We've got a customer who runs serviced flats and wants a wheeled humanoid robot: an upper body with two arms on a driven base, to tidy, fetch and carry. They'll run the robots themselves and pay for every repair, so a damaged arm or a tired battery should change on site with hand tools. Plan on 100 a year. It works indoors on dry, level floors, has to get through a 700 mm clear doorway, and must be able to move sideways along a worktop without turning round. Walking pace is fine, say 2 m/s flat out.

It should pick things up off the floor and put them on a shelf at 1.8 m, with 5 kg in each hand at full stretch, and grip anything up to 80 mm thick. It has to find its own way and see what its hands are doing. No cables outside where a chair or a child can catch them. If someone hits the stop button or the power fails, the body and arms must stay where they are and not come down on anybody. We want 4 hours on a charge at an average of 300 W, from 48 V like the customer's other machines. It travels upright in a van, so no taller than 1.8 m, and the tail lift takes 100 kg.

You know our shop: we machine and assemble robots, we only have three-axis mills, and two fitters will build each one. So keep the bench work in pieces that two people can handle.

**Design reasoning**

**What the brief comes down to**

The hard demand is the span from the floor to 1.8 m with 5 kg in each hand. An arm of 710 mm from shoulder to fingertip (272 upper arm, 246 forearm, 192 hand) on shoulders 1,292 mm high reaches 2.0 m. To touch the floor with the arm hanging, the shoulders must come down to about 710 mm. The body therefore has to lose some 580 mm of height, on a base that passes a 700 mm door.

At full stretch, 5 kg acts 688 mm from the shoulder: 5 × 9.81 × 0.688 = 34 N m. I estimate the arm at 7.1 kg, centred 0.27 m out, which adds 19 N m. The shoulder must hold 53 N m.

**Getting the shoulders down**

A telescopic column under the torso is the obvious lift. With the shoulders at 710 mm, under 200 mm remains between the 254 mm deck and the torso's hem. A 580 mm travel from that length takes at least five nested stages, before any overlap. It loses.

A single folding leg does it with three joints: ankle, knee and hip, 302 and 294 mm apart. At 80° of ankle, 70° of knee and 78° of hip, the torso lies nearly level and the shoulders stand about 705 mm high, well ahead of the base.

That pose sizes the leg. I estimate 41 kg above the ankle; with 10 kg in the hands, the common centre lies about 0.52 m ahead of it, so 51 × 9.81 × 0.52 = 260 N m. The size 32 drive is rated at 280 N m and peaks at 484. That leaves 7% on estimated masses, so the parts must be weighed before this drive is settled. All three leg joints use it, so there is one spare to stock.

**A base that goes sideways**

Two driven wheels with castors would have to turn the robot, and a base this long needs about 0.81 m to turn in. Four hub motors, each under its own steering actuator with ±90° of travel, let it move sideways as it stands. At 320 rpm a 132 mm wheel gives π × 0.132 × 320 / 60 = 2.2 m/s.

The 10 mm chassis plate in 5052 carries everything. A bent 3 mm tray underneath closes it to a box and holds the 9.5 kg battery low between the wheels.

**One joint drive in four sizes**

Cables must stay inside, so every leg, waist and arm drive is hollow. A strain wave gear, a frameless motor and a round servo board share one layout in four sizes:

- three of size 32 in the leg
- five of size 20 at the waist, shoulder pitch and shoulder roll
- four of size 17 at the upper-arm twist and elbow
- six of size 14 in the forearms and wrists

The shoulder's size 20 gives 64 N m against the 53 needed. The elbow needs about 27 N m and has 40.

The three larger sizes have spring-applied brakes on the motor side. The leg's 4.5 N m brake holds 4.5 × 160 = 720 N m at the joint, the shoulder's 100 N m and the elbow's 50 N m. The smallest size has no brake, which keeps it 51 mm long.

Housings, shields and covers are turned, then drilled and milled. At 1,800 drives a year this is the shop's steadiest work.

**The wrist**

A pitch drive on the wrist's own axis would sit outside the rear prong and reach about 88 mm behind the forearm's centre line, where the cover now ends at 54. I put it in the forearm and drive the wrist by a 10 AT5 belt over two 30-tooth pulleys. The price is torque: the belt bears 630 N, so 630 × 0.0239 = 15 N m, although the gear could peak at 28. Holding 5 kg takes about 9.5 N m, against 13 rated. The prongs slide 1 mm each way to set the belt.

**Hands**

One pinion drives two opposed racks, so both fingers close on the centre. Each travels 45 mm on a 12 mm ball rail. A lasting 1.6 N m on an 8 mm pitch radius gives 1.6 / (2 × 0.008) = 100 N a finger, or about 85 N after losses. Holding 49 N then needs a friction coefficient of 49 / (2 × 85) = 0.29, which rubber pads should give on dry objects.

**Frames**

Most of the leg and arm frame is milled from 7075, each piece drawn for three-axis setups. A narrow place in the leg is the hip carrier's neck, which the cable's slot splits into two strips of 15 × 14 mm. Fore and aft their section modulus is about 4,700 mm³, so the drive's 484 N m peak gives 103 MPa. With the waist turned a quarter and both loaded arms at full stretch, 105 N m bends them sideways, at about 108 MPa. 7075-T6 yields near 500 MPa, but its fatigue strength is near 160, so the stress at the neck's roots has to be worked out for repeated load. Shoulder, elbow and forearm brackets are the same piece left and right, turned half a turn.

Most other machined pieces are 6061, and sheet parts are lasered 5052, bent where they need it.

**Covers**

Most covers are sintered PA12, painted. At 100 a year this suits their curved shapes, and a broken one can be remade singly. The base shell, at 556 × 646 mm, is too big for common powder beds. It is moulded in PC-ABS, as are the hood, deck, ankle hood, thigh covers and back. That is a lot of tooling for this volume, accepted for the largest surfaces. The moulds ask for 1° of draft and even walls of 2.5 to 3.5 mm. The hood's nose would lock the base shell's core, so the hood is separate and its mould opens 30° ahead of upright.

**Power, stop and sight**

A 1,500 Wh, 48 V pack feeds a 60 A fuse and a contactor. The stop button opens the contactor's coil circuit, the drives lose power and the brakes close. One 7 mm trunk runs up through the leg joints and waist; 4 and 3.5 mm cables run on down the arms. A lidar looks out over the nose. A depth camera and two colour cameras sit in the brow, and two more cameras in the chest look ahead and down.

**Building and mending it**

Drives are built on the bench and slid into their brackets whole. The order is chassis and wheels, base covers, ankle and shin, then thigh with hip and waist, torso, head, arms and last the battery. Each arm arrives complete from the shoulder roll outwards. It comes off again with its front cover, one cable plug and six M5 screws.

The battery slides out through a rear hatch, but its four screws face the floor and its leads end under the front hood, so the robot has to stand on blocks with the hood off. The base covers' screws are underneath too. A knee or hip drive means opening the thigh, which is workshop work.

**Check against the brief**

- **700 mm door:** met. 559 mm with wheels straight, just under 600 mm with them turned, when they stand 20 mm outside the skirt.
- **Sideways travel:** met, as every wheel steers ±90°.
- **2 m/s:** met, 2.2 by wheel speed.
- **1.8 m shelf:** height met, depth still to be shown. With the body upright, the fingertips pass the nose by only 0.12 m at that height, and moving the front wheels (see the next point) takes at least 0.09 m of it. Leaning the leg adds reach and must make that up.
- **Floor:** reach met, full stretch with 5 kg in each hand missed. With 5 kg in each hand the centre of mass is only about 20 mm inside the front wheels, by estimated masses. To be tested, one-handed first. The controller must keep the arms hanging there, as stretched arms would tip the robot. Stretching both moves the centre (10 × 0.688 + 14.2 × 0.27) / 98 = 0.11 m ahead, so the front wheels must stand at least 0.09 m further forward, plus what braking asks. That costs shelf reach. The ankle would then bear 260 + 105 = 365 N m, above its rated 280 though under its 484 peak. Its brake can hold that at rest, but how long the drive may move it has to be worked out.
- **5 kg an arm at full stretch:** met by drive ratings with the torso upright, but the weight of the missing brakes and a longer forearm are still to be added.
- **80 mm grip:** met, 90.
- **Holding still on stop:** partly missed. Leg, shoulders, upper-arm twist and elbows hold, and the waist with the torso upright. With the torso level, the waist turned a quarter and both loaded arms stretched, 105 N m works against its brake's 100, so the waist needs a stronger drive and brake. Forearm twist, wrists, neck and grippers have no brakes, so a hand can droop and drop its load. The size 14 drives, neck and grippers need spring-applied brakes too, and the forearm must lengthen for them, as its two drives stand 1.5 mm apart. What this adds to the shoulder's 53 N m and the ankle's 260 has to be worked out, and a test must show that the grip lasts until its brake bites. The wheels' brakes, closing at speed, pull with 4 × 6 / 0.066 = 364 N; whether that tips the robot with its arms out has to be worked out. A welded contactor would defeat the stop, so a second must stand in series, both monitored.
- **Cables inside:** missed at the wrists, where short runs of 3.5 mm cable lie open between the prongs and above the gripper. The wheel motors' cables also run openly behind the wheels, within the skirt. Short lengths show in the gaps between covers at the ankle, elbow and shoulder. Met elsewhere. A soft gaiter from forearm to wrist cross, to be tried over ±80° of pitch, must hide the cable between the prongs, and a cover the one above the gripper. Soft lips, each fixed to one side only, must close the gaps at the other joints, and covers the wheel cables.
- **Finding its way and seeing its hands:** missed behind, else to be tested. Deck and leg mask the lidar's view behind. A second lidar must watch the rear, or the robot may back into someone. Its place, clear of the stop button and the deck, has to be worked out, and so has a network switch, as the front lidar takes the trunk's only Ethernet pair.
- **4 hours at 300 W from 48 V:** met with a new pack, 1,500 / 300 = 5 h; worn to 80% it gives just 4, so it must be changed by then. The average draw is to be tested.
- **Height:** met, 1.62 m against 1.8.
- **100 kg lift:** met at 88 kg as drawn, to be weighed. The changes asked for here may add 12 kg at most.
- **Repairs on site:** arm met; battery missed, as it changes only with the robot on blocks and the hood off. Its fixings and plug must move to the rear hatch. What then holds the battery's front, and how its longer leads are fused, has to be worked out.
- **Bench work for two:** partly missed. A complete arm is about 7 kg by estimate and the battery 9.5, but the tray and the battery's screws go in last from below, under more than 75 kg of robot. A lifting stand must hold it, or the tray go on before the thigh.

The arm, waist and leg joints have no metal end stops. Their limits, and keeping the arms off the body, rest on the controller and its absolute encoders. These joints need metal stops that catch them at full speed and load with the drive still pushing. Where each stop can stand inside the covers, and how strong it must be, has to be worked out. The servo boards must be set to back off when an arm meets resistance. How hard the arm presses before it yields must be measured.

**What keeps it out of the flats**

The model that follows has none of these changes yet, and every one holds up its release.

design.py (build123d, millimetres) builds the pieces and their assembly, and ends with product, the parts list, where each made piece names the folder of its shop programs. Part 1 of 5:

FILE: design.py
import math
from bisect import bisect
from collections import defaultdict
from contextlib import contextmanager
from dataclasses import dataclass
from functools import cache
from itertools import accumulate

from build123d import *


# ---------------------------------------------------------------- axes (the robot faces -y, its left is +x)
TRACK, WHEELBASE, WHEEL_D = 464, 532, 132
LEG_Y, ANKLE_Z, KNEE_Z, HIP_Z = 48, 352, 654, 948
WAIST_Z = 1026  # output face of the waist drive
SHOULDER_X, SHOULDER_Y, SHOULDER_Z = 175, 45, 1292
UPPER_SEAM, UPPER_ARM, FOREARM = 126, 272, 246
NECK_Y, TILT_Y, TILT_Z = 43, -16, 1432  # the tilt axis lies ahead of the pan axis, so that the chin clears the collar
HEIGHT = 1620

# pose: shoulder pitch, roll, twist, elbow, forearm twist, wrist pitch, wrist yaw
ARM_POSE = {1: (5, 15, 27, 129, 3, -8, 2), -1: (-8, 7, -19, 24, 38, 0, -9)}
STEER_POSE = {(1, -1): 18, (-1, -1): -8, (1, 1): -5, (-1, 1): 0}
PAN_POSE, JAW_GAP = 56, 12

# ---------------------------------------------------------------- skin
WALL, SEAM, BOND = 2.5, 0.4, 0.05
BASE_WALL, HOOD_WALL, THIGH_WALL, DRAFT = 3.5, 3, 3, 1  # the moulded covers' draft
BASE_X, BASE_Y, BASE_R, SKIRT_Z, BASE_TOP, BASE_END_Z, BASE_EDGE = 278, 323, 53, 32, 229, 216, 20
BASE_WAIST, BASE_LEAN = 162, 7
HOOD_X, HOOD_Y, NOSE_Z, DECK_Z, DECK_FRONT, DECK_REAR = 159, -333, 91, 254, -85, 214
HOOD_PULL, HOOD_SPRUE = 30, (0, -309.5, 229)  # the nose is drawn from its mould so far ahead of upright
ARCH_AT, ARCH_R, ARCH_Z, TRIM_R, TRIM_Z, TRIM_T = -14, 87, 137, 98, 160, 1.5
PANEL_Y, PANEL_Z = 86, 58
TONGUE_X, TONGUE_Z, LIDAR_Y, LIDAR_Z, LIDAR_R = 27, 170, -255, 237, 22
ANKLE_HOOD_X, ANKLE_LEDGE, ANKLE_R, CHEEK_IN, CHEEK_OUT, CHEEK_TOP = 34, 267, 81, 68, 95, 459
PRONG_IN, PRONG_OUT, SHIN_HEM, KNEE_CAP_Z, SHIN_TOP = 39, 63, 462, 596, 723  # seams at the knee and along the flanks
FORK_X, FORK_TOP, HIP_SLOT_X, HIP_SLOT_Z = 63, 737, 57, 910
OVAL_R, OVAL_TOP, OVAL_SEAT, KNEE_RELIEF = 62, 798, 99.4, 91
DRUM_R, DRUM_X, STEM_R = 66.5, 55, 37
HEM_Z, SOCKET_X, SOCKET_Y, SOCKET_Z, SOCKET_W, SOCKET_H = 1027, 127, 45, 1283, 56, 75
STRIP_X, STRIP_TOP, SPEAKER_Z, VEST_SPLIT = 12, 1222, 1262, 50
BARREL_R, BARREL_FRONT, BARREL_REAR = 43, -29, 51
ELBOW_R, ELBOW_X = 38.5, 31
CROSS_R, WINDOW_UP, CAP_SEAT = 30.5, 62, 27

# rows of faceted covers: z, half width, front, back, corner across, corner along, radius
SHIN_ROWS = [(266, 88, -81, 82, 40, 30, 12), (462, 88, -81, 82, 40, 30, 12), (490, 81, -81, 76, 35, 28, 12), (530, 72, -81, 72, 28, 24, 12),
             (566, 69, -82, 70, 26, 22, 12), (584, 62, -83, 69, 19, 20, 11), (604, 60, -84, 68, 10, 10, 6), (660, 60, -86, 68, 9, 10, 6), (728, 60, -87, 68, 9, 10, 6)]
# rows of rounded covers: z, half width, front, back, corner radius
THIGH_ROWS = [(573, 84, -11, 11, 7), (578, 94, -29, 29, 10), (590, 100, -49, 49, 13), (612, 100.3, -68, 68, 16), (654, 100.3, -80, 80, 17), (740, 100.3, -87, 86, 22),
              (830, 100.3, -92, 90, 27), (900, 100.3, -93, 90, 28), (950, 98.5, -85, 88, 26), (985, 95.5, -66, 82, 22), (1008, 90.5, -37, 73, 17), (1020.5, 85, -11, 64, 9)]
THIGH_TOP = 1020
# rows of sculpted covers: z, half width, front, back, widest line, fullness in front, fullness behind
TORSO_ROWS = [(1027, 92, -56, 104, 34, 4, 4), (1070, 96, -60, 109, 36, 4, 4), (1115, 104, -63, 118, 38, 3.8, 4), (1165, 117, -66, 134, 40, 3.5, 4),
              (1210, 127, -68, 142, 40, 3.4, 3.8), (1250, 132, -65, 142, 40, 3.4, 3.6), (1290, 133, -54, 138, 40, 3.4, 3.5), (1325, 130, -36, 128, 41, 3.2, 3.2),
              (1350, 122, -19, 116, 42, 3, 3), (1366, 102, -11, 105, 43, 2.8, 2.8), (1379, 76, -6, 96, 43, 2.6, 2.6), (1388, 55, -3, 90, 43, 2.3, 2.3)]
HEAD_ROWS = [(-24, 43.5, -47, 44, 0, 2, 2), (-14, 51, -71, 54, 0, 2, 2), (8, 65, -85, 70, 0, 2.1, 2), (38, 76, -92, 84, 0, 2.2, 2.1), (78, 80, -95, 92, 0, 2.3, 2.1),
             (112, 78, -94, 91, 0, 2.8, 2.1), (140, 68, -96, 80, -4, 4.6, 2.1), (160, 59, -95, 64, -8, 6, 2.2), (174, 51, -83, 46, -12, 5.5, 2.3),
             (184, 41, -62, 22, -18, 5, 2.5), (188, 30, -42, 2, -20, 4, 2.5)]
UPPER_ROWS = [(-126, 41, -42, 42, 0, 2.3, 2.3), (-90, 41, -49, 45, -2, 2.9, 3), (-55, 41, -55, 48, -8, 2.7, 3.8), (-25, 41.5, -67, 50, -20, 2.4, 4.5),
              (0, 41.5, -72, 50, -28, 2.3, 4.5), (18, 37, -68, 40, -28, 2.3, 4), (31, 27.5, -58, 20, -28, 2.3, 3), (39, 15, -45, -4, -28, 2.2, 2.5), (41.5, 6, -35, -19, -28, 2, 2)]
LOWER_ROWS = [(-256, 36, -18, 33, 6, 5, 4), (-228, 36, -18, 35, 6, 5, 3.5), (-209, 37, -22, 37, 5, 4.5, 3), (-194, 38, -29, 38, 3, 3.6, 2.7), (-168, 39.5, -39, 40, 0, 2.5, 2.4), (-127, 41, -42, 42, 0, 2.3, 2.3)]
FORK_ROWS = [(-70, 37, -36, 36, 0, 2.1, 2.1), (-54, 45, -35, 37, 0, 2.7, 2.7), (-36, 48.5, -37, 39, 0, 3.4, 3.4), (-16, 50, -40, 41, 0, 4, 4), (0, 50, -41, 41, 0, 4, 4),
             (18, 49, -37, 37, 0, 4.5, 4.5), (31, 47, -27, 27, 0, 5, 5), (39, 44, -13, 13, 0, 5, 5), (41, 41, -5, 5, 0, 5, 5)]
FORE_ROWS = [(-279, 8, -35, 43, 0, 5, 6), (-276.5, 16, -39, 50, 0, 5, 7), (-267, 27, -43, 53.5, 0, 5, 7), (-246, 33.5, -45, 54, 0, 4.5, 7), (-200, 34, -45, 54, 0, 4, 7),
             (-140, 35, -42, 54, 0, 3.2, 7), (-108, 36, -40, 53, 0, 2.8, 5.5), (-90, 36.5, -37, 42, 0, 2.4, 3), (-71, 37, -36, 36, 0, 2.1, 2.1)]
HEAD_WALL, FACE_T, HEAD_SPLIT, EAR_Y, EAR_Z = 3.6, 1.8, 26, 2, 82
NECK_OPENING = (41.5, 43)  # half axes
DEPTH_CAMERA_Z, COLOUR_CAMERA_X, COLOUR_CAMERA_Z = 147, 32, 122
NECK_PROFILE = [(45, 1385.3), (41, 1392), (39, 1401), (39, 1412)]  # radius, z
VEST_EDGE = [(STRIP_X + SEAM, 1000), (STRIP_X + SEAM, 1238, 60), (44, 1292, 200), (66, 1336, 50), (56, 1400)]  # x, z
VISOR_EDGE = [(0, -13), (14, -13, 22), (55, 38, 110), (70, 84, 26), (45, 110, 22)]  # x, z
MASK_EDGE = [(-130, -30), (-70, -19), (-50, 20, 200), (-31, 70, 100), (-24, 104, 8), (-9, 110, 3), (-9, 121, 3), (-42, 123, 24), (-79, 162, 8), (-130, 166)]  # y, z


# ---------------------------------------------------------------- joint drives
@dataclass(frozen=True)
class Drive:
    """A hollow-shaft joint drive. Its output face is z = 0; depths run back from there."""
    name: str
    size: int  # of the strain wave gear
    ratio: int
    d: float  # over gear and flange
    circle: float  # of the mounting screws
    screw: int
    count: int
    out_d: float  # output flange
    out_circle: float
    out_screw: int
    out_count: int
    recess: float
    body: float  # motor housing
    stator: float
    gap: float
    stack: float
    shaft: float
    bearing_d: float
    bearing_w: float
    bore: float  # for the cables
    proud: float
    ring: float
    spline: float
    flange: float
    brake: float
    length: float
    wire: float  # a motor lead, over its insulation

    ring_end = property(lambda s: s.proud + s.ring)
    gear_end = property(lambda s: s.ring_end + s.spline)
    shield_end = property(lambda s: s.gear_end + s.bearing_w + 1)
    seat = property(lambda s: s.shield_end + s.flange)
    floor = property(lambda s: s.shield_end + s.stack + 2)
    floor_end = property(lambda s: s.floor + s.bearing_w + 1)
    brake_end = property(lambda s: s.floor_end + s.brake)
    pitch_d = property(lambda s: round(s.size * 2.54, 1))
    gear_pilot = property(lambda s: round(s.pitch_d + 4))
    tube = property(lambda s: s.bore + 2)
    bearing_seat = property(lambda s: s.bearing_d + SLIP / 2)  # the rotor bearings' thin outer rings are slid in and bonded
    mount_holes = property(lambda s: circle_of(s.circle, s.count, 180 / s.count))
    board = property(lambda s: s.brake_end + 2.7)
    socket = property(lambda s: s.brake_end + 4.5)
    cover_circle = property(lambda s: s.body - 13)
    cover_holes = property(lambda s: circle_of(s.cover_circle, 3, 90))
    phase_way = property(lambda s: Rot(Z=PHASE_ANGLE) * Pos(X=s.cover_circle / 2))  # the motor's three leads lie side by side along its y
    phase_pitch = property(lambda s: s.wire + 0.8)
    phase_holes = property(lambda s: [point(s.phase_way, k * s.phase_pitch * Y)[:2] for k in (-1, 0, 1)])


LEG_DRIVE = Drive("Leg", 32, 160, 126, 114, 6, 12, 98, 76, 6, 8, 40, 96, 88, 58, 19, 30, 42, 7, 18, 7, 15, 12, 5, 11, 93, 2)
SHOULDER_DRIVE = Drive("Shoulder", 20, 100, 80, 72, 3, 12, 58, 44, 5, 8, 26, 64, 60, 37, 18, 20, 27, 4, 12, 4, 12, 10, 4, 9, 76, 1.7)
ELBOW_DRIVE = Drive("Elbow", 17, 100, 70, 62, 3, 8, 50, 38, 4, 8, 22, 54, 50, 32, 15, 17, 23, 4, 10, 4, 10, 8, 4, 9, 69, 1.5)
# its output flange is ISO 9409-1-31.5-4-M5
WRIST_DRIVE = Drive("Wrist", 14, 100, 56, 49, 3, 4, 40, 31.5, 5, 4, 20, 42, 38, 22, 12, 12, 18, 4, 7, 4, 8, 6, 3, 0, 51, 1.1)
DRIVES = (LEG_DRIVE, SHOULDER_DRIVE, ELBOW_DRIVE, WRIST_DRIVE)
SLIP, PRESS, SPIGOT, COVER_T, PORT_W, LEAD, REGISTER = 0.04, 0.02, 2, 2.5, 9, 0.4, 2.8
PHASE_ANGLE, PHASE_SLOT = 120, 3.4  # way of the motor's leads from the stator to the servo board

# ---------------------------------------------------------------- screws (ISO 4762, 7380, 10642)
PITCH = {3: 0.5, 4: 0.7, 5: 0.8, 6: 1, 8: 1.25}
CLEAR = {3: 3.4, 4: 4.5, 5: 5.5, 6: 6.6, 8: 9}
HEAD_D = {3: 5.5, 4: 7, 5: 8.5, 6: 10, 8: 13}
COUNTERBORE = {3: 6.2, 4: 8, 5: 9.2, 6: 11, 8: 14}
BOSS_D, BOSS_SEAT, POST_D, POST_PILOT = 9, 2.5, 7.5, 2.8

# ---------------------------------------------------------------- chassis
CHASSIS_Z, CHASSIS_T, CHASSIS_GAP = 150, 10, 8
CHASSIS_TOP = CHASSIS_Z + CHASSIS_T
CORNERS = [(x * TRACK / 2, y * WHEELBASE / 2) for x, y in STEER_POSE]
STEER_D, STEER_H, STEER_BOSS, STEER_CIRCLE, STEER_OUT_CIRCLE, KNUCKLE_TOP = 57, 43, 36, 47, 26, 145
TYRE_W, HUB_FACE, HUB_CIRCLE, KNUCKLE_T, KNUCKLE_W = 46, -30, 36, 11, 52
TRAY_X, TRAY_FLANGE, TRAY_Y, TRAY_Z, TRAY_T, TRAY_R = 112, 142, 225, 41, 3, 4
TRAY_SCREWS = [(x * 132, y) for x in (1, -1) for y in (-205, -70, 70, 205)]
BATTERY, BATTERY_SCREWS = (206, 420, 95), [(x, y) for x in (80, -80) for y in (180, -180)]
FOOT_X, FOOT_Y, FOOT_T = 70, 66, 14
FOOT_SCREWS = [(x, y) for x in (59, -59) for y in (-54, -18, 18, 54)]
LIDAR_BODY, LIDAR_SEAT, LIDAR_SCREWS = 65, 191, [(x, y) for x in (18, -18) for y in (24, -24)]
LIDAR_WEB, LIDAR_FOOT, LIDAR_T, LIDAR_BEND, LIDAR_FEET = 36, 58, 2, 2.5, [(x, y) for x in (50, -50) for y in (20, -20)]
POWER_BOARD_AT, POWER_BOARD, POWER_HOLES = (0, -150), (100, 70), [(x, y) for x in (45, -45) for y in (30, -30)]
SPACER_H, BOARD_T = 6, 1.6
# bought boxes on the chassis: size, and where their copies stand
BOXES = {"Wheel driver": ((60, 100, 30), [(200, -140), (-200, -140)]), "Converter": ((110, 56, 30), [(-116, -252)]),
         "Contactor": ((36, 60, 45), [(-88, -150)]), "Fuse and bus block": ((36, 60, 30), [(88, -150)])}
PANEL_PARTS = {"Stop button": (0, 262), "Main switch": (70, 262), "Charge socket": (-70, 262)}
PANEL_TOP, PANEL_HOLE = 222.5, 22.4  # IEC 60947-5-1 holes of 22 mm
SHELL_POSTS = [(sx * x, sy * y) for x, y in ((185, 292), (245, 130)) for sx in (1, -1) for sy in (1, -1)]
DECK_POSTS = [(x, y) for x in (147, -147) for y in (-60, 140)]
CHEEK_POSTS, ANKLE_POSTS = [(81.5, -45), (81.5, 55)], [(x, y) for x in (54, -54) for y in (-75, 100)]
SHORT_POST, LONG_POST, TALL_POST, STUD_D, STUD_L, LEG_WINDOW = 45, 80, 95, 3.5, 8, (-64, 50, LEG_Y - 65, LEG_Y + 65)
BATTERY_PORT, STEER_BORE = (0, -88), 12
BAY, HOOD_POSTS, HOOD_POST = (-134, 134, -290, -100), [(146, -190), (-146, -190)], 70  # the service bay under the front hood
HATCH_X, HATCH_TOP, HATCH_Y, HATCH_SCREWS = 112, 163, BASE_Y - CHASSIS_GAP, [(x, CHASSIS_Z + CHASSIS_T / 2) for x in (-90, 0, 90)]
# bonded rubber grommets: width, height, length
GROMMETS = {"Shoulder": (18, 18, 10), "Elbow": (14, 14, 7), "Wrist": (12, 12, 9), "Small": (8.5, 8.5, 6), "Long": (8.5, 8.5, 11), "Slot": (7, 17, 7)}
GROMMET_T, SMALL_HOLE, SLOT_W, SLOT_H = 0.8, GROMMETS["Small"][0], *GROMMETS["Slot"][:2]

# ---------------------------------------------------------------- leg frame
LEG_OUT, CARRIER_T, CARRIER_NECK, CARRIER_DROP = 47, 14, 92, 178
CARRIER_SCREWS = [(y, z) for y in (48, -48) for z in (-118, -156)]
CARRIER_FEET = [(x, y) for x in (24, -24) for y in (26, -26)]
LEG_PLATE_T, SHIN_PLATE_R, SHIN_PLATE_TOP = 10, 50, 562
HUB_END, HUB_D, IDLER_D, IDLER_SPIGOT, IDLER_SEAT = 78, 90, 58, 10, LEG_DRIVE.bearing_d - PRESS
THIGH_PLATE_R, THIGH_PLATE_BACK = 47, 22
WEB_FRONT, WEB_BACK, WEB_Z = -45, -7, (800, 860)
WEB_SCREWS = [(y, z) for y in (-36, -16) for z in (808, 852)]
THIGH_MID, THIGH_POST = (KNEE_Z + HIP_Z) / 2, 9
TRUNK_D, CLIP_T, CLIP_SCREW, CLIPS = 7, 0.8, 10, (THIGH_MID - 50, THIGH_MID + 50)
LEG_SCREWS_FIRST, ROOT_R = 22.5, 4.2
HIP_DISC_D, HIP_DISC_T, HIP_NECK = 63, 11, 27.9

# ---------------------------------------------------------------- torso and head frame
TORSO_IN, TORSO_OUT, TORSO_FRONT, TORSO_BACK, TORSO_FLOOR_T = 72, 82, 3, 89, 10
TORSO_FLOOR = WAIST_Z + SHOULDER_DRIVE.seat
TORSO_TOP, NECK_PLATE_T, SHEET_T = 1336, 6, 3
FLOOR_SCREWS, ROOF_SCREWS, PLATE_SCREWS = (16, 46, 76), (14, 74), (1095, 1160, 1225)
CHEST_TOP, CHEST_Z, CHEST_LIP, CHEST_LIP_X = 1240, 1052, -44, 45
CHEST_EDGE = [(CHEST_LIP_X, 1075), (TORSO_OUT, 1087), (TORSO_OUT, CHEST_TOP)]
CHEST_CAMERA_Y, DEPTH_CAMERA = -34, (88, 22, 26)
COMPUTER, COMPUTER_Z, COMPUTER_SCREWS = (104, 40, 104), 1225, [(x, z) for x in (40, -40) for z in (40, -40)]
HUB_BOARD, HUB_BOARD_Z, HUB_HOLES = (90, 60), 1150, [(x, y) for x in (40, -40) for y in (25, -25)]
LIGHT_BOARD, LIGHT_BOARD_Z, LIGHT_BOARD_Y, LIGHT_HOLES = (16, 124), 1130, -46, [(0, 57), (0, -57)]
SPEAKER_Y, CHEST_EYE_Y, CHEST_EYE_Z, CHEST_EYE_D = -44, -48, 1210, 14.2
SERVO_D, SERVO_L, SERVO_OUT, SERVO_CIRCLE, SERVO_OUT_CIRCLE = 42, 38, 26, 33, 18
NECK_DISC_T, NECK_POST_T, NECK_POST_Y, TILT_OUT = 7, 8, (-9, 14), 20
HEAD_POST_T, FACE_Y, FACE_PLATE_T, FACE_SCREWS, HEAD_BACK = 6, -62, 6, (40, 100), 48

# ---------------------------------------------------------------- arm frame
PITCH_OUT = TORSO_OUT + SHOULDER_DRIVE.seat - SHOULDER_X  # x of the pitch drive's output, from the roll axis
SHOULDER_DISC_T, SHOULDER_RING_T, ROLL_OUT = 13, 12, -30
UPPER_PLATE_T, UPPER_PLATE_X, UPPER_RING_T, UPPER_ROOT_R, UPPER_SCREW_UP = 13, 19, 13, 3, 5
ELBOW_OUT, ELBOW_RING_T, ELBOW_DISC_T, ELBOW_NECK, ELBOW_WEB = 34, 10, 6, 15, 8.5
FORK_T, BRIDGE_TOP, BRIDGE_END, BRIDGE_Y, HAUNCH_X, HAUNCH_TOP = 7, -45, -53, 20, 28, -40
FORK_SLOT_Z, FORE_HOLE_Y = BRIDGE_TOP + 0.2 + SLOT_H / 2, -15
FORE_RING_T, BELT_OUT, BELT_CENTRES, BAR_TOP, BAR_END = 8, 30, 112.5, -166, -180
BELT_Z = BELT_CENTRES - FOREARM
PRONG_Y, PRONG_T, PRONG_X, PRONG_SCREWS, BELT_SET = 31, 6, 19, (-13.5, -4.5, 4.5, 13.5), 1  # the prongs slide so far each way to tension the belt
TRUNNION_D, TRUNNION_END, TRUNNION_FLATS, CROSS_T, WRIST_BEARING = 15, 43.8, 12, 16, (15, 24, 5)
PULLEY_D, PULLEY_TEETH, PULLEY_FLANGE, BELT_Y, BELT_W, BELT_T = 46.5, 30, 51, 38, 10, 1.5  # AT5
YAW_OUT = -CROSS_T / 2 - WRIST_DRIVE.seat
HAND_T, HAND_DISC, HAND_DISC_T, HAND_TAB, HAND_TAB_T = 8, -58, 6, 68, 4  # the disc clears the belt cover over the whole yaw
HAND_SLOT_Z, HAND_HOLE_X = HAND_DISC + 2 + SLOT_H / 2, -14

# ---------------------------------------------------------------- gripper
GRIP_D, GRIP_L, GRIP_CIRCLE = 56, 26, 44
FLUTE_D, FLUTE_H = 4, 15
GRIP_TOP = HAND_DISC - HAND_DISC_T - GRIP_L
GRIP_X, GRIP_END_X, GRIP_Y, GRIP_H, GRIP_FLOOR = 32, 19, 84, 22.5, 4
RAIL_SEAT, RAIL_L, RAIL_HOLES, RAIL_SCREWS = 13, 159, range(-75, 76, 25), (-75, -50, 50, 75)  # MGN12 rail
RAIL_W, RAIL_H, RAIL_SUNK, RAIL_PAD = 12, 8, 4.5, 9
PINION_TEETH, RACK_TOP, RACK_W, RACK_BACK, RACK_SCREWS = 16, 5, 7, 15, (8, 19)  # module 1
RACK_PLAY = 0.5  # behind the rack; pushed back so far, it still meshes with a contact ratio of 1.2
CARRIAGE_Y, CARRIAGE_L, CARRIAGE_W, STROKE = 17.7, 34.7, 27, 45
CARRIAGE_TOP, CARRIAGE_FACE = RAIL_SEAT + 3, RAIL_SEAT + 13
FINGER_BASE, FINGER_TIP, FINGER_SEAT, PAD_T = 23, 102, 3.5, 2
CARRIAGE_HOLES, CARRIAGE_THREAD = [(x, CARRIAGE_Y + y) for y in (7.5, -7.5) for x in (10, -10)], 3.5  # MGN12C
HEEL_SCREWS, BLADE_SCREWS, FINGER_WINDOW, KEY_MOUTH = CARRIAGE_HOLES[:2], CARRIAGE_HOLES[2:], 8.5, 15
PAD_EDGE = [(14.5, -56, 2), (8.5, -FINGER_TIP + 0.5, 2)]


# ================================================================ sketching and lofting
X, Y, Z = Vector(1, 0, 0), Vector(0, 1, 0), Vector(0, 0, 1)
CUT, KEEP = Mode.SUBTRACT, Mode.INTERSECT
FAR = 2000


def side_plane(x=0):
    """Sketch in y, z; extrudes along +x."""
    return Plane.YZ.offset(x)


def front_plane(y=0):
    """Sketch in x, z; extrudes along -y."""
    return Plane.XZ.offset(-y)


def level(z=0):
    return Plane.XY.offset(z)


def polar(r, angle):
    return round(r * math.cos(math.radians(angle)), 6), round(r * math.sin(math.radians(angle)), 6)


def slant(depth, angle=DRAFT):
    return depth * math.tan(math.radians(angle))


def circle_of(d, count, first=0):
    return [polar(d / 2, first + 360 * k / count) for k in range(count)]


def outline(*corners):
    """A face through corners (u, v) or (u, v, radius)."""
    points, runs = [Vector(c[0], c[1]) for c in corners], []
    for k, corner in enumerate(corners):
        here = points[k]
        back, on = (points[k - 1] - here).normalized(), (points[(k + 1) % len(points)] - here).normalized()
        r, half = corner[2] if len(corner) > 2 else 0, math.radians(back.get_angle(on)) / 2
        leg = r / math.tan(half)
        runs.append((here + back * leg, here + (back + on).normalized() * (r / math.sin(half) - r), here + on * leg) if r > 0 else (here,))
    edges = []
    for run, following in zip(runs, runs[1:] + runs[:1]):
        if len(run) == 3:
            edges.append(Edge.make_three_point_arc(*run))
        if (following[0] - run[-1]).length > 1e-5:
            edges.append(Edge.make_line(run[-1], following[0]))
    face = Face(Wire(edges))
    return face if face.normal_at().Z > 0 else -face


def both_sides(*corners):
    """Corners of one half, and their mirror image across u = 0."""
    return [*corners, *[(-c[0], *c[1:]) for c in corners[::-1] if c[0]]]


def sculpted(z, half, front, back, mid, n_front, n_back):
    """Two half superellipses: n = 2 is an ellipse, 6 nearly square."""
    edges = []
    for deep, power in ((front - mid, n_front), (back - mid, n_back)):
        turns = [k * math.pi / 200 for k in range(201)]
        fine = [Vector(half * math.copysign(abs(math.cos(t)) ** (2 / power), math.cos(t)), mid + deep * (math.sin(t) ** (2 / power) if 0 < k < 200 else 0), z) for k, t in enumerate(turns)]
        run = [0, *accumulate((b - a).length for a, b in zip(fine, fine[1:]))]
        spots = [(bisect(run, s := run[-1] * k / 12) - 1, s) for k in range(1, 12)]
        points = [fine[0], *(fine[i] + (fine[i + 1] - fine[i]) * ((s - run[i]) / (run[i + 1] - run[i])) for i, s in spots), fine[-1]]
        ways = [Y * (math.copysign(run[-1] / 12, deep) * way) for way in (1, -1)]
        edges.append(Edge.make_spline(points, ways, parameters=list(range(13)), scale=False))
    return Wire(edges)


def rounded(z, half, front, back, r):
    """Drafted both ways from the seam at y = 0."""
    return Pos(Z=z) * outline(*both_sides((half + slant(front), front, r), (half, 0), (half - slant(back), back, r))).outer_wire()


def faceted(z, half, front, back, across, along, r):
    return Pos(Z=z) * outline(*both_sides((half - across, front, r), (half, front + along, r), (half, back - along / 2, r), (half - across / 2, back, r))).outer_wire()


def even(rows, count):
    """Rows at even steps, on curves through the given ones that never overshoot them."""
    steps = [math.hypot(b[0] - a[0], max(abs(v - u) for u, v in zip(a[1:4], b[1:4]))) for a, b in zip(rows, rows[1:])]
    rates = [[(v - u) / h for u, v in zip(a, b)] for a, b, h in zip(rows, rows[1:], steps)]
    slopes = [rates[0], *([2 * p * q / (p + q) if p * q > 0 else 0 for p, q in zip(a, b)] for a, b in zip(rates, rates[1:])), rates[-1]]
    out = []
    for i in range(count):
        s, k = i * sum(steps) / (count - 1), 0
        while k < len(steps) - 1 and s > steps[k]:
            s, k = s - steps[k], k + 1
        t, h = s / steps[k], steps[k]
        out.append([(1 + 2 * t) * (1 - t) ** 2 * a + t * (1 - t) ** 2 * h * p + t * t * (3 - 2 * t) * b + t * t * (t - 1) * h * q
                    for a, b, p, q in zip(rows[k], rows[k + 1], slopes[k], slopes[k + 1])])
    return out


def lofted(section, rows, inset=0, closed=(), count=20):
    """A smooth solid through rows. With inset it is the room inside, which runs past an end unless that is closed ("top", "bottom")."""
    low, high, out = rows[0][0], rows[-1][0], []
    for z, half, front, back, *rest in rows:
        lift = ("bottom" in closed) * max(0, 1 - (z - low) / 50) - ("top" in closed) * max(0, 1 - (high - z) / 50)
        past = (z == high and "top" not in closed) - (z == low and "bottom" not in closed)
        if section is not sculpted:
            rest[-1] -= inset
        out.append((z + inset * lift + past * (inset > 0), half - inset, front + inset, back - inset, *rest))
    return Solid.make_loft([section(*row) for row in even(out, count)])


def block(x0, x1, y0, y1, z0, z1, mode=Mode.ADD):
    with Locations((min(x0, x1), min(y0, y1), min(z0, z1))):
        Box(abs(x1 - x0), abs(y1 - y0), abs(z1 - z0), align=Align.MIN, mode=mode)


def rods(spots, way, d, length, mode=Mode.ADD):
    """Cylinders that start at spots and run along way."""
    with Locations([Plane(Vector(spot), z_dir=way) for spot in spots]):
        Cylinder(d / 2, length, align=(Align.CENTER, Align.CENTER, Align.MIN), mode=mode)


def cones(spots, way, d, length, angle=DRAFT, mode=Mode.ADD):
    """Drafted rods, which widen along way."""
    with Locations([Plane(Vector(spot), z_dir=way) for spot in spots]):
        Cone(d / 2, d / 2 + slant(length, angle), length, align=(Align.CENTER, Align.CENTER, Align.MIN), mode=mode)


def holes(spots, way, d, depth):
    rods(spots, way, d, depth, CUT)


def tapped(spots, way, m, depth):
    """Blind threads, with the tap drill's run-out under them."""
    holes(spots, way, m, depth)
    holes(spots, way, round(m - PITCH[m], 1), depth + 2 * PITCH[m])


def counterbored(spots, way, m, sunk, depth, wide=None):
    holes(spots, way, CLEAR[m], depth)
    holes(spots, way, wide or COUNTERBORE[m], sunk)


def countersunk(spots, way, m, depth, mode=CUT):
    rods(spots, way, CLEAR[m], depth, mode)
    with Locations([Plane(Vector(spot), z_dir=way) for spot in spots]):
        Cone(1.12 * m, m / 2, 0.62 * m, align=(Align.CENTER, Align.CENTER, Align.MIN), mode=mode)


def turned(*corners, mode=Mode.ADD, about=Axis.Z):
    """Revolves a profile of (radius, z)."""
    with BuildSketch(Plane.XZ) as profile:
        add(outline(*corners))
    revolve(profile.sketch, about, mode=mode)


def ring(inner, outer, z0, z1, mode=Mode.ADD):
    turned((inner / 2, z0), (outer / 2, z0), (outer / 2, z1), (inner / 2, z1), mode=mode)


def across(plane, face, amount, mode=Mode.ADD, both=False, taper=0):
    """Extrudes an outline from a plane."""
    with BuildSketch(plane) as sketch:
        add(face)
    extrude(sketch.sketch, amount, both=both, taper=taper, mode=mode)


def slot(u0, u1, v0, v1, r):
    return outline((u0, v0, r), (u1, v0, r), (u1, v1, r), (u0, v1, r))


def on_x(x, spots, y=0, z=0):
    return [Vector(x, y + u, z + v) for u, v in spots]


def on_y(y, spots, x=0, z=0):
    return [Vector(x + u, y, z + v) for u, v in spots]


def on_z(z, spots, x=0, y=0):
    return [Vector(x + u, y + v, z) for u, v in spots]


def output_holes(drive, first=0, skip=None):
    """The output flange's holes; skip leaves out the two that lie at that first coordinate, under a bracket's web."""
    spots = circle_of(drive.out_circle, drive.out_count, first + 45 * (drive.out_count == 4))
    return [s for s in spots if skip is None or abs(s[0] - skip) > 1]


def pegs(fixings, start, d, length, mode=CUT):
    """A cylinder at each fixing, which is (place on the frame, way out)."""
    with Locations([Plane(at + way * start, z_dir=way) for at, way in fixings]):
        Cylinder(d / 2, length, align=(Align.CENTER, Align.CENTER, Align.MIN), mode=mode)


def bossed_shell(skin, fixings, wall=WALL):
    """A cover's wall, with a boss and a sunk screw hole at each fixing."""
    with BuildPart() as room:
        add(skin(wall))
        pegs(fixings, 0, BOSS_D, 70)
    with BuildPart() as shell:
        add(skin())
        add(room.part, mode=CUT)
        pegs(fixings, BOSS_SEAT, COUNTERBORE[3], 70)
        pegs(fixings, -1, CLEAR[3], BOSS_SEAT + 2)
    return shell.part


def cover_threads(fixings):
    for at, way in fixings:
        tapped([at], -way, 3, 6.5)


def mirrored(fixings, flip=Vector(-1, 1, 1)):
    times = lambda v: Vector(*(a * b for a, b in zip(v, flip)))
    return [(times(at), times(way)) for at, way in fixings]


def handed(part, side):
    """The left piece, or its mirror image."""
    return part if side > 0 else mirror(part, Plane.YZ)


# ================================================================ outer shapes; with an inset, the rooms inside them
@cache
def base_skin(inset=0):
    with BuildPart() as skin:
        with BuildSketch(level(SKIRT_Z - (inset > 0))):
            RectangleRounded(2 * (BASE_X - inset), 2 * (BASE_Y - inset), BASE_R - inset)
        extrude(amount=BASE_WAIST - SKIRT_Z + (inset > 0), taper=DRAFT)
        extrude(skin.faces().sort_by(Axis.Z)[-1], amount=BASE_TOP - BASE_WAIST + 10, taper=BASE_LEAN)
        with BuildSketch(side_plane()):
            with BuildLine():
                crown = ThreePointArc((-BASE_Y - 5, BASE_END_Z - inset), (0, BASE_TOP - inset), (BASE_Y + 5, BASE_END_Z - inset))
                Polyline(crown @ 1, (BASE_Y + 5, 0), (-BASE_Y - 5, 0), crown @ 0)
            make_face()
        extrude(amount=BASE_X + 5, both=True, mode=KEEP)
        fillet(skin.faces().sort_by(Axis.Z)[-1].edges(), BASE_EDGE - inset)
    return skin.part


@cache
def hood_skin(inset=0):
    """The raised band that runs from the front face over the deck."""
    i = inset
    with BuildPart() as skin:
        with BuildSketch(side_plane()):
            add(outline((-300, 40 + i), (HOOD_Y + i, 112 + i / 3, 60), (HOOD_Y + i, 231 - i, 46 - i), (DECK_FRONT + 4, DECK_Z - i, 60), (260, DECK_Z - i), (260, 40 + i)))
        extrude(amount=BASE_X, both=True)
        across(front_plane(), outline(*both_sides((HOOD_X - i + slant(DECK_Z), 0), (HOOD_X - i - slant(DECK_Z), 2 * DECK_Z))), FAR, KEEP, True)
        flanks = skin.faces().sort_by(Axis.X)
        fillet([e for flank in (flanks[0], flanks[-1]) for e in flank.edges() if e.bounding_box().max.Z > 44 and e.center().Y < 250], 9 - i)
        with BuildSketch():
            add(outline(*both_sides((HOOD_X + 14, -FAR), (HOOD_X + 14, DECK_REAR - 58 - 1.4 * i), (HOOD_X - 48, DECK_REAR + 4 - i, 44 - i))))
        extrude(amount=DECK_Z + 10, taper=DRAFT, mode=KEEP)
    return skin.part


def ankle_profile(inset, top_r, top_y, top_z):
    i, r = inset, top_r - inset
    return outline((-86 + i, DECK_Z - (i > 0)), (top_y - r, top_z - i, r - 0.1), (top_y + r - 6, top_z - i, r - 6), (92 - i, 300, 110), (150 - 2 * i, DECK_Z - (i > 0)))


@cache
def cheek_skin(inset=0):
    with BuildPart() as skin:
        with BuildSketch(side_plane(CHEEK_IN + inset)):
            add(ankle_profile(inset, 75, -4, CHEEK_TOP))
        extrude(amount=CHEEK_OUT - CHEEK_IN - 2 * inset)
        rim = [e for e in skin.faces().sort_by(Axis.X)[-1].edges() if e.bounding_box().max.Z > DECK_Z + 1]
        chamfer(rim, 9 - inset / 2)
    return skin.part


@cache
def ankle_hood_skin(inset=0):
    foot, flank, ledge = CHEEK_IN - SEAM - inset, ANKLE_HOOD_X - inset, ANKLE_LEDGE - inset
    with BuildPart() as skin:
        across(side_plane(), ankle_profile(inset, ANKLE_R, 0, ANKLE_Z + ANKLE_R), CHEEK_OUT, both=True)
        edge = both_sides((foot + slant(DECK_Z), 0), (foot - slant(ledge - DECK_Z), ledge, 4 - inset), (flank + slant(ANKLE_Z - ledge), ledge, 2 + inset), (flank - slant(ANKLE_Z), 2 * ANKLE_Z))
        across(front_plane(), outline(*edge), FAR, KEEP, True)
    return skin.part


@cache
def shin_skin(inset=0):
    i, r = inset, ANKLE_R - inset
    with BuildPart() as skin:
        add(lofted(faceted, SHIN_ROWS, i, count=30))
        with BuildSketch(side_plane()):
            add(outline((-r - 3, ANKLE_Z - r, r + 3), (r + 3, ANKLE_Z - r, r + 3), (r + 3, KNEE_Z - 20), (73 - i, KNEE_Z - 10), (73 - i, SHIN_TOP - i, 70 - i),
                        (-76 + i / 2, SHIN_TOP - i, 8 - i), (-96 + i, SHIN_TOP - 26 - i), (-96 + i, ANKLE_Z + 30), (-r - 3, ANKLE_Z + 20)))
        extrude(amount=100, both=True, mode=KEEP)
        with BuildSketch(front_plane()):
            add(outline(*both_sides((PRONG_OUT - i, 250), (PRONG_OUT - i, SHIN_HEM + i), (95, SHIN_HEM + i), (95, 640), (62 - i, 650), (62 - i, SHIN_TOP + 2 - i, 26 - i))))
            add(outline(*both_sides((PRONG_IN + i, 240), (PRONG_IN + i, SHIN_HEM - 3 + i, 7 + i))), mode=CUT)
        extrude(amount=110, both=True, mode=KEEP)
        # reliefs under the thigh's cheeks, which run out at the back
        for side in (1, -1):
            relief = outline((-KNEE_RELIEF - i, 800), (-KNEE_RELIEF - i, KNEE_Z - KNEE_RELIEF - i, KNEE_RELIEF + i), (120, KNEE_Z - KNEE_RELIEF - i), (120, 800))
            across(side_plane(side * (FORK_X - 0.8 - i)), relief, 40 * side, CUT)
    return skin.part


@cache
def thigh_skin(inset=0):
    i, deep = inset, 110
    with BuildPart() as skin:
        add(lofted(rounded, THIGH_ROWS, i, ("bottom",), 34))
        across(side_plane(), outline((0, THIGH_TOP - i), (-deep, THIGH_TOP - i - slant(deep, 14)), (-deep, 0), (deep, 0), (deep, THIGH_TOP - i - slant(deep))), deep, KEEP, True)
        for z, way, half in ((FORK_TOP, 1, FORK_X), (HIP_SLOT_Z, -1, HIP_SLOT_X)):  # the fork over the shin, and the slot for the hip drum
            for y in (-deep, 0, deep):
                with BuildSketch(front_plane(y)):
                    more = i + slant(abs(y))
                    add(outline(*both_sides((half + more, z - way * 180), (half + more, z + way * more, 9 + more))))
            loft(ruled=True, mode=CUT)
            for y, wider, higher, lower in ((-72 + 1.5 * i, -3, -2, 24), (-98 + 1.5 * i, 9, 30, 26)):  # the bevel at its mouth
                with BuildSketch(front_plane(y)):
                    add(outline(*both_sides((half + wider + i, z - way * (lower + i), 9), (half + wider + i, z + way * higher, 11))))
            loft(mode=CUT)
    return skin.part


@cache
def knee_hollow(half, *edge):
    """Takes the folded shin"""
    with BuildPart() as hollow:
        across(side_plane(), outline(*edge), FAR, both=True)
        across(level(), outline(*both_sides((half - slant(60), -60), (half + slant(130), 130))), FAR, KEEP)
    return hollow.part


def narrow_hollow(i=0):
    return knee_hollow(74 + i, (-40 - 1.8 * i, 729 - i), (100 - 1.2 * i, 951), (120, 951), (120, 725 - i))


def wide_hollow():
    return knee_hollow(89.5, (26, 735), (26, 832), (100, 941), (120, 941), (120, 684), (70, 686))


@cache
def hollowed_thigh_skin(inset=0):
    with BuildPart() as skin:
        add(thigh_skin(inset))
        add(narrow_hollow(inset), mode=CUT)
    return skin.part


@cache
def drum_skin(inset=0):
    with BuildPart() as skin:
        rods([(-DRUM_X + inset, 0, 0)], X, 2 * (DRUM_R - inset), 2 * (DRUM_X - inset))
        fillet(skin.edges().filter_by(GeomType.CIRCLE), 4 - inset)
        rods([(0, 0, 0)], Z, 2 * (STEM_R - inset), WAIST_Z - HIP_Z + (inset > 0))
    return skin.part


@cache
def torso_skin(inset=0):
    with BuildPart() as skin:
        add(lofted(sculpted, TORSO_ROWS, inset, ("top",), 26))
        with BuildSketch(side_plane()):
            with Locations((SOCKET_Y, SOCKET_Z)):
                Ellipse(SOCKET_W + 5 - inset, SOCKET_H + 5 - inset)
        extrude(amount=SOCKET_X + 20, both=True)
        across(level(), outline(*both_sides((SOCKET_X - inset, -200), (SOCKET_X - inset, VEST_SPLIT), (SOCKET_X - inset - slant(150), VEST_SPLIT + 150))), FAR, KEEP)
    return skin.part


@cache
def head_skin(inset=0):
    return lofted(sculpted, HEAD_ROWS, inset, ("top", "bottom"), 24)


@cache
def upper_skin(inset=0):
    return lofted(sculpted, UPPER_ROWS, inset, ("top",))


@cache
def barrel_skin(inset=0):
    with BuildPart() as skin:
        rods([(0, BARREL_FRONT - (inset > 0), 0)], Y, 2 * (BARREL_R - inset), BARREL_REAR - BARREL_FRONT - inset + (inset > 0))
        fillet(skin.faces().sort_by(Axis.Y)[-1].edges(), 7 - inset)
    return skin.part


@cache
def lower_skin(inset=0):
    with BuildPart() as skin:
        add(lofted(sculpted, LOWER_ROWS, inset, count=14))
        rods([(-33 - inset, 0, -UPPER_ARM)], X, 2 * (ELBOW_R - inset), 66 + 2 * inset)
    return skin.part


@cache
def fork_skin(inset=0):
    return lofted(sculpted, FORK_ROWS, inset, ("top",))


@cache
def fore_skin(inset=0):
    return lofted(sculpted, FORE_ROWS, inset, ("bottom",), 26)


# ================================================================ standard parts
@cache
def make_screw(standard, m, length):
    with BuildPart() as screw:
        tip = [(0, -length), (0.38 * m, -length), (m / 2, 0.12 * m - length)]
        if standard == "ISO4762":
            r, top, key = HEAD_D[m] / 2, m, 0.82 * m
            turned(*tip, (m / 2, 0), (r, 0), (r, 0.9 * m), (r - 0.1 * m, m), (0, m))
        elif standard == "ISO7380":
            top, key = 0.55 * m, 0.65 * m
            turned(*tip, (m / 2, 0), (0.95 * m, 0), (0.95 * m, 0.1 * m), (0.75 * m, 0.36 * m), (0.42 * m, top), (0, top))
        elif standard == "ISO10642":
            top, key = 0, 0.65 * m
            turned(*tip, (m / 2, -0.62 * m), (1.12 * m, 0), (0, 0))
        else:
            top, key = 0.83 * m, 0.6 * m
            turned((0, -length), (0.1 * m, -length), (m / 2, 0.8 * m - length), (m / 2, 0), (0.95 * m, 0), (0.95 * m, 0.48 * m), (0.64 * m, top), (0, top))
        with BuildSketch(level(top)):
            RegularPolygon(key / 2, 6, major_radius=False)
        extrude(amount=-0.42 * m, mode=CUT)
    return screw.part


@cache
def make_bearing_ring(bore, outside, width, outer):
    split = bore + (outside - bore) / 3
    with BuildPart() as race:
        ring(*((split + 0.1, outside) if outer else (bore, split)), 0, width)
    return race.part


@cache
def make_standoff(length, m, stud_d, stud_l):
    with BuildPart() as standoff:
        with BuildSketch():
            RegularPolygon(HEAD_D[m] / 2, 6, major_radius=False)
        extrude(amount=length)
        rods([(0, 0, length)], Z, stud_d, stud_l)
        holes([(0, 0, 0)], Z, m, min(10, length - 2))
    return standoff.part


@cache
def make_grommet(width, height, length):
    with BuildPart() as grommet:
        with BuildSketch():
            for inset, mode in ((SLIP, Mode.ADD), (2 * GROMMET_T, CUT)):
                if height > width:
                    SlotOverall(height - inset, width - inset, rotation=90, mode=mode)
                else:
                    Circle((width - inset) / 2, mode=mode)
        extrude(amount=length)
    return grommet.part


@cache
def make_cable_clip():
    """Lies on z = 0 and holds the trunk, which runs along y."""
    r, end = TRUNK_D / 2, CLIP_SCREW + 4
    with BuildPart() as clip:
        across(front_plane(), outline((-r - CLIP_T, 0), (end, 0), (end, CLIP_T), (r + CLIP_T, CLIP_T, 1), (r + CLIP_T, TRUNK_D + CLIP_T, r + CLIP_T - 0.05),
                                      (-r - CLIP_T, TRUNK_D + CLIP_T, r + CLIP_T - 0.05)), 5, both=True)
        across(front_plane(), outline((-r, -1), (r, -1), (r, TRUNK_D, r - 0.05), (-r, TRUNK_D, r - 0.05)), 5, CUT, True)
        holes([(CLIP_SCREW, 0, 0)], Z, CLEAR[3], CLIP_T)
    return clip.part


@cache
def make_spacer():
    with BuildPart() as spacer:
        ring(3.2, 6, 0, SPACER_H)
    return spacer.part


# ================================================================ joint drives
@cache
def make_output_flange(s):
    """Inner ring of the crossed roller bearing, with its lip seal."""
    with BuildPart() as flange:
        turned((s.tube / 2, -s.ring_end), (s.out_d / 2, -s.ring_end), (s.out_d / 2, -LEAD), (s.out_d / 2 - LEAD, 0), (s.recess / 2 + LEAD, 0), (s.recess / 2, -LEAD),
               (s.recess / 2, -3), (s.bore / 2, -3), (s.bore / 2, -5), (s.tube / 2, -5))
        holes(on_z(0, output_holes(s)), -Z, s.out_screw, s.ring_end - 1)
        if s is WRIST_DRIVE:
            holes([(s.out_circle / 2, 0, 0)], -Z, 5, 6)
    return flange.part


@cache
def make_outer_ring(s):
    with BuildPart() as outer:
        ring(s.out_d + 0.1, s.d, -s.ring_end, -s.proud)
        holes(on_z(0, s.mount_holes), -Z, CLEAR[s.screw], s.length)
    return outer.part


@cache
def make_circular_spline(s):
    with BuildPart() as spline:
        ring(s.pitch_d + 0.2, s.d, -s.gear_end, -s.ring_end)
        ring(0, s.out_d + 1, -s.ring_end - 0.5, -s.ring_end, CUT)
        ring(0, s.gear_pilot, -s.gear_end, 1.2 - s.gear_end, CUT)
        holes(on_z(0, s.mount_holes), -Z, CLEAR[s.screw], s.length)
    return spline.part


@cache
def make_flexspline(s):
    with BuildPart() as cup:
        ring(s.tube + 1, s.pitch_d, 1.5 - s.gear_end, -s.ring_end)
        ring(0, s.pitch_d - 1, -s.gear_end, -s.ring_end - 0.6, CUT)
    return cup.part


@cache
def make_wave_generator(s):
    with BuildPart() as cam:
        ring(s.shaft - PRESS, s.pitch_d - 1.1, 1.5 - s.gear_end, -s.ring_end - 1)
    return cam.part


@cache
def make_front_shield(s):
    """Its register lines up the two rotor bearings."""
    front, back, seat = -s.gear_end, -s.shield_end, s.bearing_seat / 2
    pilot, spigot = (s.gear_pilot - SLIP) / 2, (s.stator - SLIP) / 2
    with BuildPart() as shield:
        turned((seat - 1, front + 1), (pilot - 0.3, front + 1), (pilot, front + 0.7), (pilot, front), (s.d / 2, front), (s.d / 2, back), (spigot, back),
               (spigot, back - REGISTER + 0.3), (spigot - 0.3, back - REGISTER), (spigot - 2, back - REGISTER), (spigot - 2, back - 0.8), (seat + LEAD, back - 0.8),
               (seat, back - 0.8 + LEAD), (seat, front - 1), (seat - 1, front - 1))
        holes(on_z(0, s.mount_holes), -Z, CLEAR[s.screw], s.length)
    return shield.part


@cache
def make_motor_housing(s):
    front, floor, end, seat = -s.shield_end, -s.floor, -s.floor_end, s.bearing_seat / 2
    body, pilot, bore = (s.body - SLIP) / 2, (s.body - 4 - SLIP) / 2, s.stator / 2
    with BuildPart() as housing:
        turned((bore + LEAD, front), (s.d / 2, front), (s.d / 2, -s.seat), (body, -s.seat), (body, end + 2 + LEAD), (body - LEAD, end + 2), (pilot, end + 2), (pilot, end + LEAD),
               (pilot - LEAD, end), (seat - 1, end), (seat - 1, end + 0.9), (seat, end + 0.9), (seat, floor - LEAD), (seat + LEAD, floor), (bore - 2, floor), (bore - 2, floor + 1),
               (bore, floor + 1), (bore, front - LEAD))
        holes(on_z(0, s.mount_holes), -Z, CLEAR[s.screw], s.length)
        holes(on_z(end, s.cover_holes), Z, 3, s.bearing_w + 2)
        with BuildSketch(level(end)), Locations(s.phase_way):
            SlotCenterToCenter(2 * s.phase_pitch, PHASE_SLOT, rotation=90)
        extrude(amount=s.bearing_w + 2, mode=CUT)
    return housing.part


@cache
def make_rotor_shaft(s, stock=0):
    """Stock is left on both ends for grinding."""
    front, end, r, step, bore = -s.ring_end - 1, -s.brake_end - 1.1, (s.shaft + PRESS / 2) / 2 + stock, s.shaft / 2 + 1, s.tube / 2 + 0.4
    with BuildPart() as shaft:
        turned((bore, front), (r - 0.3, front), (r, front - 0.3), (r, -s.shield_end), (step, -s.shield_end), (step, -s.floor), (r, -s.floor), (r, end + 0.3), (r - 0.3, end), (bore, end))
    return shaft.part


@cache
def make_cable_tube(s):
    end, r = -s.brake_end - 2.2, (s.tube - SLIP) / 2
    with BuildPart() as tube:
        turned((s.bore / 2, -5), (r - 0.3, -5), (r, -5.3), (r, end + 0.3), (r - 0.3, end), (s.bore / 2, end))
    return tube.part


@cache
def make_stator(s):
    with BuildPart() as stator:
        ring(s.gap, s.stator - SLIP, 1 - s.floor, -s.shield_end - REGISTER - 0.2)
        ring(s.gap, s.stator - 5, 1 - s.floor, -s.shield_end - 1)  # end turns
    return stator.part


@cache
def make_magnet_rotor(s):
    with BuildPart() as rotor:
        ring(s.shaft + 2 + SLIP, s.gap - 0.8, 1.5 - s.floor, -s.shield_end - 1.5)
    return rotor.part

@cache
def make_brake(s):
    """Magnet body, springs, armature and pressure plate. The motor's leads pass a notch in its rim, outside the disc."""
    with BuildPart() as brake:
        ring(s.shaft + 5, s.body - 5, -s.brake_end, -s.floor_end)
        ring(0, s.body - 18, -s.floor_end - 3.2, -s.floor_end - 1.5, CUT)
        holes(on_z(0, s.cover_holes), -Z, CLEAR[3], s.length)
        with BuildSketch(), Locations(s.phase_way * Pos(X=PHASE_SLOT)):
            RectangleRounded(3 * PHASE_SLOT, 2 * s.phase_pitch + PHASE_SLOT, 1.5)
        extrude(amount=-s.length, mode=CUT)
    return brake.part


@cache
def make_brake_disc(s):
    with BuildPart() as disc:
        ring(s.shaft + SLIP, s.shaft + 4, -s.brake_end + 1, -s.floor_end - 0.5)
        ring(s.shaft + SLIP, s.body - 19, -s.floor_end - 3.1, -s.floor_end - 1.6)
    return disc.part


@cache
def make_motor_encoder_ring(s):
    with BuildPart() as target:
        ring(s.shaft + SLIP, s.shaft + 10, -s.brake_end - 2.2, -s.brake_end - 0.3)
        ring(0, s.shaft + 5, -s.brake_end - 2.2, -s.brake_end - 1.1, CUT)
    return target.part


@cache
def make_output_encoder_ring(s):
    with BuildPart() as target:
        ring(s.tube, s.shaft + 4, -s.brake_end - 2.2, -s.brake_end - 1.4)
    return target.part


@cache
def make_servo_board(s):
    """Round servo drive on its three spacers, with both read heads, its bridge, two sockets and three plated holes for the motor's leads."""
    back, lid, r = -s.board - BOARD_T, COVER_T - s.length, s.body / 2 - 2.5
    with BuildPart() as board:
        ring(s.bore, 2 * r, back, back + BOARD_T)
        rods(on_z(lid, s.cover_holes), Z, 5.5, s.length - COVER_T - s.brake_end)
        with Locations((0, 0, back)), PolarLocations(r - 6, 3, -90):
            Box(6, 9, 2, align=(Align.CENTER, Align.CENTER, Align.MAX))
        with Locations((0, 0, -s.socket)), PolarLocations(r - 1.3, 2):
            Box(7, PORT_W - 1, 3.6)
        holes(on_z(0, s.cover_holes), -Z, 3.2, s.length)
        holes(on_z(0, s.phase_holes), -Z, s.wire - 0.2, s.length)
    return board.part


@cache
def make_rear_cover(s):
    """The leg's has a hollow pin for the idler bearing."""
    rim, back, r, inside = -s.floor_end + 1.7, -s.length, s.body / 2 - 0.25, s.body / 2 - 2
    pin = (s.shaft + PRESS / 2) / 2
    idler = [(pin + 1.5, back), (pin + 1.5, back - 2), (pin, back - 2), (pin, back - IDLER_SPIGOT + LEAD), (pin - LEAD, back - IDLER_SPIGOT), (s.bore / 2, back - IDLER_SPIGOT)]
    with BuildPart() as cover:
        turned((s.bore / 2, back + COVER_T), (inside, back + COVER_T), (inside, rim - 0.3), (inside + 0.3, rim), (r, rim), (r, back + LEAD), (r - LEAD, back),
               *(idler if s is LEG_DRIVE else [(s.bore / 2, back)]))
        countersunk(on_z(back, s.cover_holes), Z, 3, COVER_T)
        with BuildSketch():
            with PolarLocations(r + PORT_W / 2 - 2, 2):
                RectangleRounded(PORT_W + 6, PORT_W, 3.2)
        extrude(amount=back, mode=CUT)
    return cover.part


# ================================================================ bought actuators and electrics
@cache
def make_actuator_case(d, length, boss, circle, m):
    """Planetary servo actuator: front face at z = 0, four threads in each end."""
    with BuildPart() as case:
        rods([(0, 0, 0)], -Z, d, length)
        chamfer(case.edges().filter_by(GeomType.CIRCLE), 0.6)
        holes([(0, 0, 0)], -Z, boss + 0.1, 10)
        if d == STEER_D:
            holes([(0, 0, 0)], -Z, STEER_BORE, length)
        holes(on_z(0, circle_of(circle, 4, 45)), -Z, m, 8)
        holes(on_z(-length, circle_of(circle, 4, 45)), Z, m, 8)
        if d == GRIP_D:
            with Locations((0, 0, -5)), PolarLocations(d / 2, 30):
                Box(2, 2.4, 6, mode=CUT)
    return case.part


@cache
def make_actuator_output(boss, proud, circle=0, m=0):
    with BuildPart() as output:
        rods([(0, 0, proud)], -Z, boss, proud + 9.9)
        if boss == STEER_BOSS:
            holes([(0, 0, proud)], -Z, STEER_BORE, proud + 10)
        if circle:
            holes(on_z(proud, circle_of(circle, 4, 45)), -Z, m, 10)
        else:
            block(boss / 2 - 0.5, boss, -boss, boss, 1, proud, CUT)
    return output.part


@cache
def make_hub_stator():
    """Wheel axis x, outward."""
    with BuildPart() as stator:
        rods([(HUB_FACE, 0, 0)], X, 50, 14)
        rods([(-16, 0, 0)], X, 88, 32)
        holes(on_x(HUB_FACE, circle_of(HUB_CIRCLE, 4, 45)), X, 5, 12)
    return stator.part


@cache
def make_hub_rotor():
    with BuildPart() as rotor:
        rods([(-TYRE_W / 2, 0, 0)], X, 104, TYRE_W)
        rods([(TYRE_W / 2, 0, 0)], X, 80, 11)
        fillet(rotor.faces().sort_by(Axis.X)[-1].edges(), 3)
        holes([(-17, 0, 0)], X, 89, 34)
        holes([(-TYRE_W / 2, 0, 0)], X, 50.1, 7)
        holes(on_x(TYRE_W / 2, circle_of(93, 6, 20)), -X, 5, 2)
    return rotor.part


@cache
def make_tyre():
    with BuildPart() as tyre:
        with BuildSketch():
            add(outline((-TYRE_W / 2, 52), (TYRE_W / 2, 52), (TYRE_W / 2, WHEEL_D / 2, 13), (-TYRE_W / 2, WHEEL_D / 2, 13)))
        revolve(axis=Axis.X)
    return tyre.part


def box_threads(size):
    """Two threads under a box, on its long axis."""
    return [(0, way * (size[1] / 2 - 10)) if size[1] > size[0] else (way * (size[0] / 2 - 10), 0) for way in (1, -1)]


@cache
def make_box(size):
    with BuildPart() as box:
        Box(*size, align=(Align.CENTER, Align.CENTER, Align.MIN))
        fillet(box.edges().filter_by(Axis.Z), 3)
        with Locations((0, 0, size[2])), GridLocations(8, 0, int(size[0] // 8) - 1, 1):
            Box(3, size[1] - 24, 6, mode=CUT)
        holes(on_z(0, box_threads(size)), Z, 4, 8)
    return box.part


@cache
def make_battery():
    with BuildPart() as pack:
        Box(*BATTERY, align=(Align.CENTER, Align.CENTER, Align.MIN))
        fillet(pack.edges().filter_by(Axis.Z), 8)
        holes(on_z(0, BATTERY_SCREWS), Z, 6, 12)
    return pack.part


@cache
def make_lidar():
    """Stands on z = 0."""
    dome = LIDAR_Z - LIDAR_SEAT
    with BuildPart() as lidar:
        across(level(), slot(-LIDAR_BODY / 2, LIDAR_BODY / 2, -LIDAR_BODY / 2, LIDAR_BODY / 2, 6), 36)
        turned((0, 36), (LIDAR_R, 36), (LIDAR_R, dome + LIDAR_R, LIDAR_R - 0.5), (0, dome + LIDAR_R))
        holes(on_z(0, LIDAR_SCREWS), Z, 3, 7)
    return lidar.part


@cache
def make_panel_part(head_d, head_h):
    """A 22 mm panel unit without its nut; the panel's face is z = 0."""
    with BuildPart() as unit:
        turned((0, head_h), (head_d / 2, head_h, 2), (head_d / 2, head_h - 5), (14, head_h - 5.5), (14, 0), (11, 0), (11, -36), (0, -36))
    return unit.part


@cache
def make_panel_nut():
    with BuildPart() as nut:
        ring(22, 29, -4, 0)
    return nut.part


@cache
def make_depth_camera():
    """Looks along +z from its back at z = 0."""
    w, h, deep = DEPTH_CAMERA
    with BuildPart() as camera:
        with BuildSketch():
            SlotOverall(w, h)
        extrude(amount=deep)
        with BuildSketch(level(deep)):
            SlotOverall(w - 4, h - 4)
        extrude(amount=-0.8, mode=CUT)
        holes(on_z(0, [(22.5, 0), (-22.5, 0)]), Z, 3, 7)
    return camera.part


@cache
def make_colour_camera(deep):
    with BuildPart() as camera:
        block(-9, 9, -9, 9, 0, 8)
        rods([(0, 0, 8)], Z, 14, deep - 8)
        holes([(0, 0, deep)], -Z, 9, 1)
        holes(on_z(0, [(5, 5), (-5, -5)]), Z, 3, 7)
    return camera.part


@cache
def make_computer():
    """Lies on y = 0, with its fins and fan behind."""
    w, deep, h = COMPUTER
    with BuildPart() as computer:
        across(front_plane(deep), slot(-w / 2, w / 2, -h / 2, h / 2, 5), deep)
        with Locations((0, deep, 0)), GridLocations(8, 0, 11, 1):
            Box(4, 24, h + 2, mode=CUT)
        rods([(0, deep, 0)], -Y, 60, 12)
        holes(on_y(0, COMPUTER_SCREWS), Y, 4, 9)
    return computer.part


@cache
def make_speaker():
    with BuildPart() as speaker:
        turned((0, -3), (14, 0), (18, 0), (18, -3), (11, -8), (11, -15), (0, -15))
    return speaker.part


def bare_board(size, spots):
    with BuildPart() as board:
        across(level(), slot(-size[0] / 2, size[0] / 2, -size[1] / 2, size[1] / 2, 2), BOARD_T)
        holes(on_z(0, spots), Z, 3.2, BOARD_T)
    return board.part


def make_power_board():
    return bare_board(POWER_BOARD, POWER_HOLES)


def make_hub_board():
    return bare_board(HUB_BOARD, HUB_HOLES)


def make_light_board():
    return bare_board(LIGHT_BOARD, LIGHT_HOLES)


def make_rotor_bearing(s, outer):
    return make_bearing_ring(s.shaft, s.bearing_d, s.bearing_w, outer)


# ================================================================ base
def ankle_posts():
    return [(sx * x, LEG_Y + y) for x, y in CHEEK_POSTS for sx in (1, -1)] + [(x, LEG_Y + y) for x, y in ANKLE_POSTS]
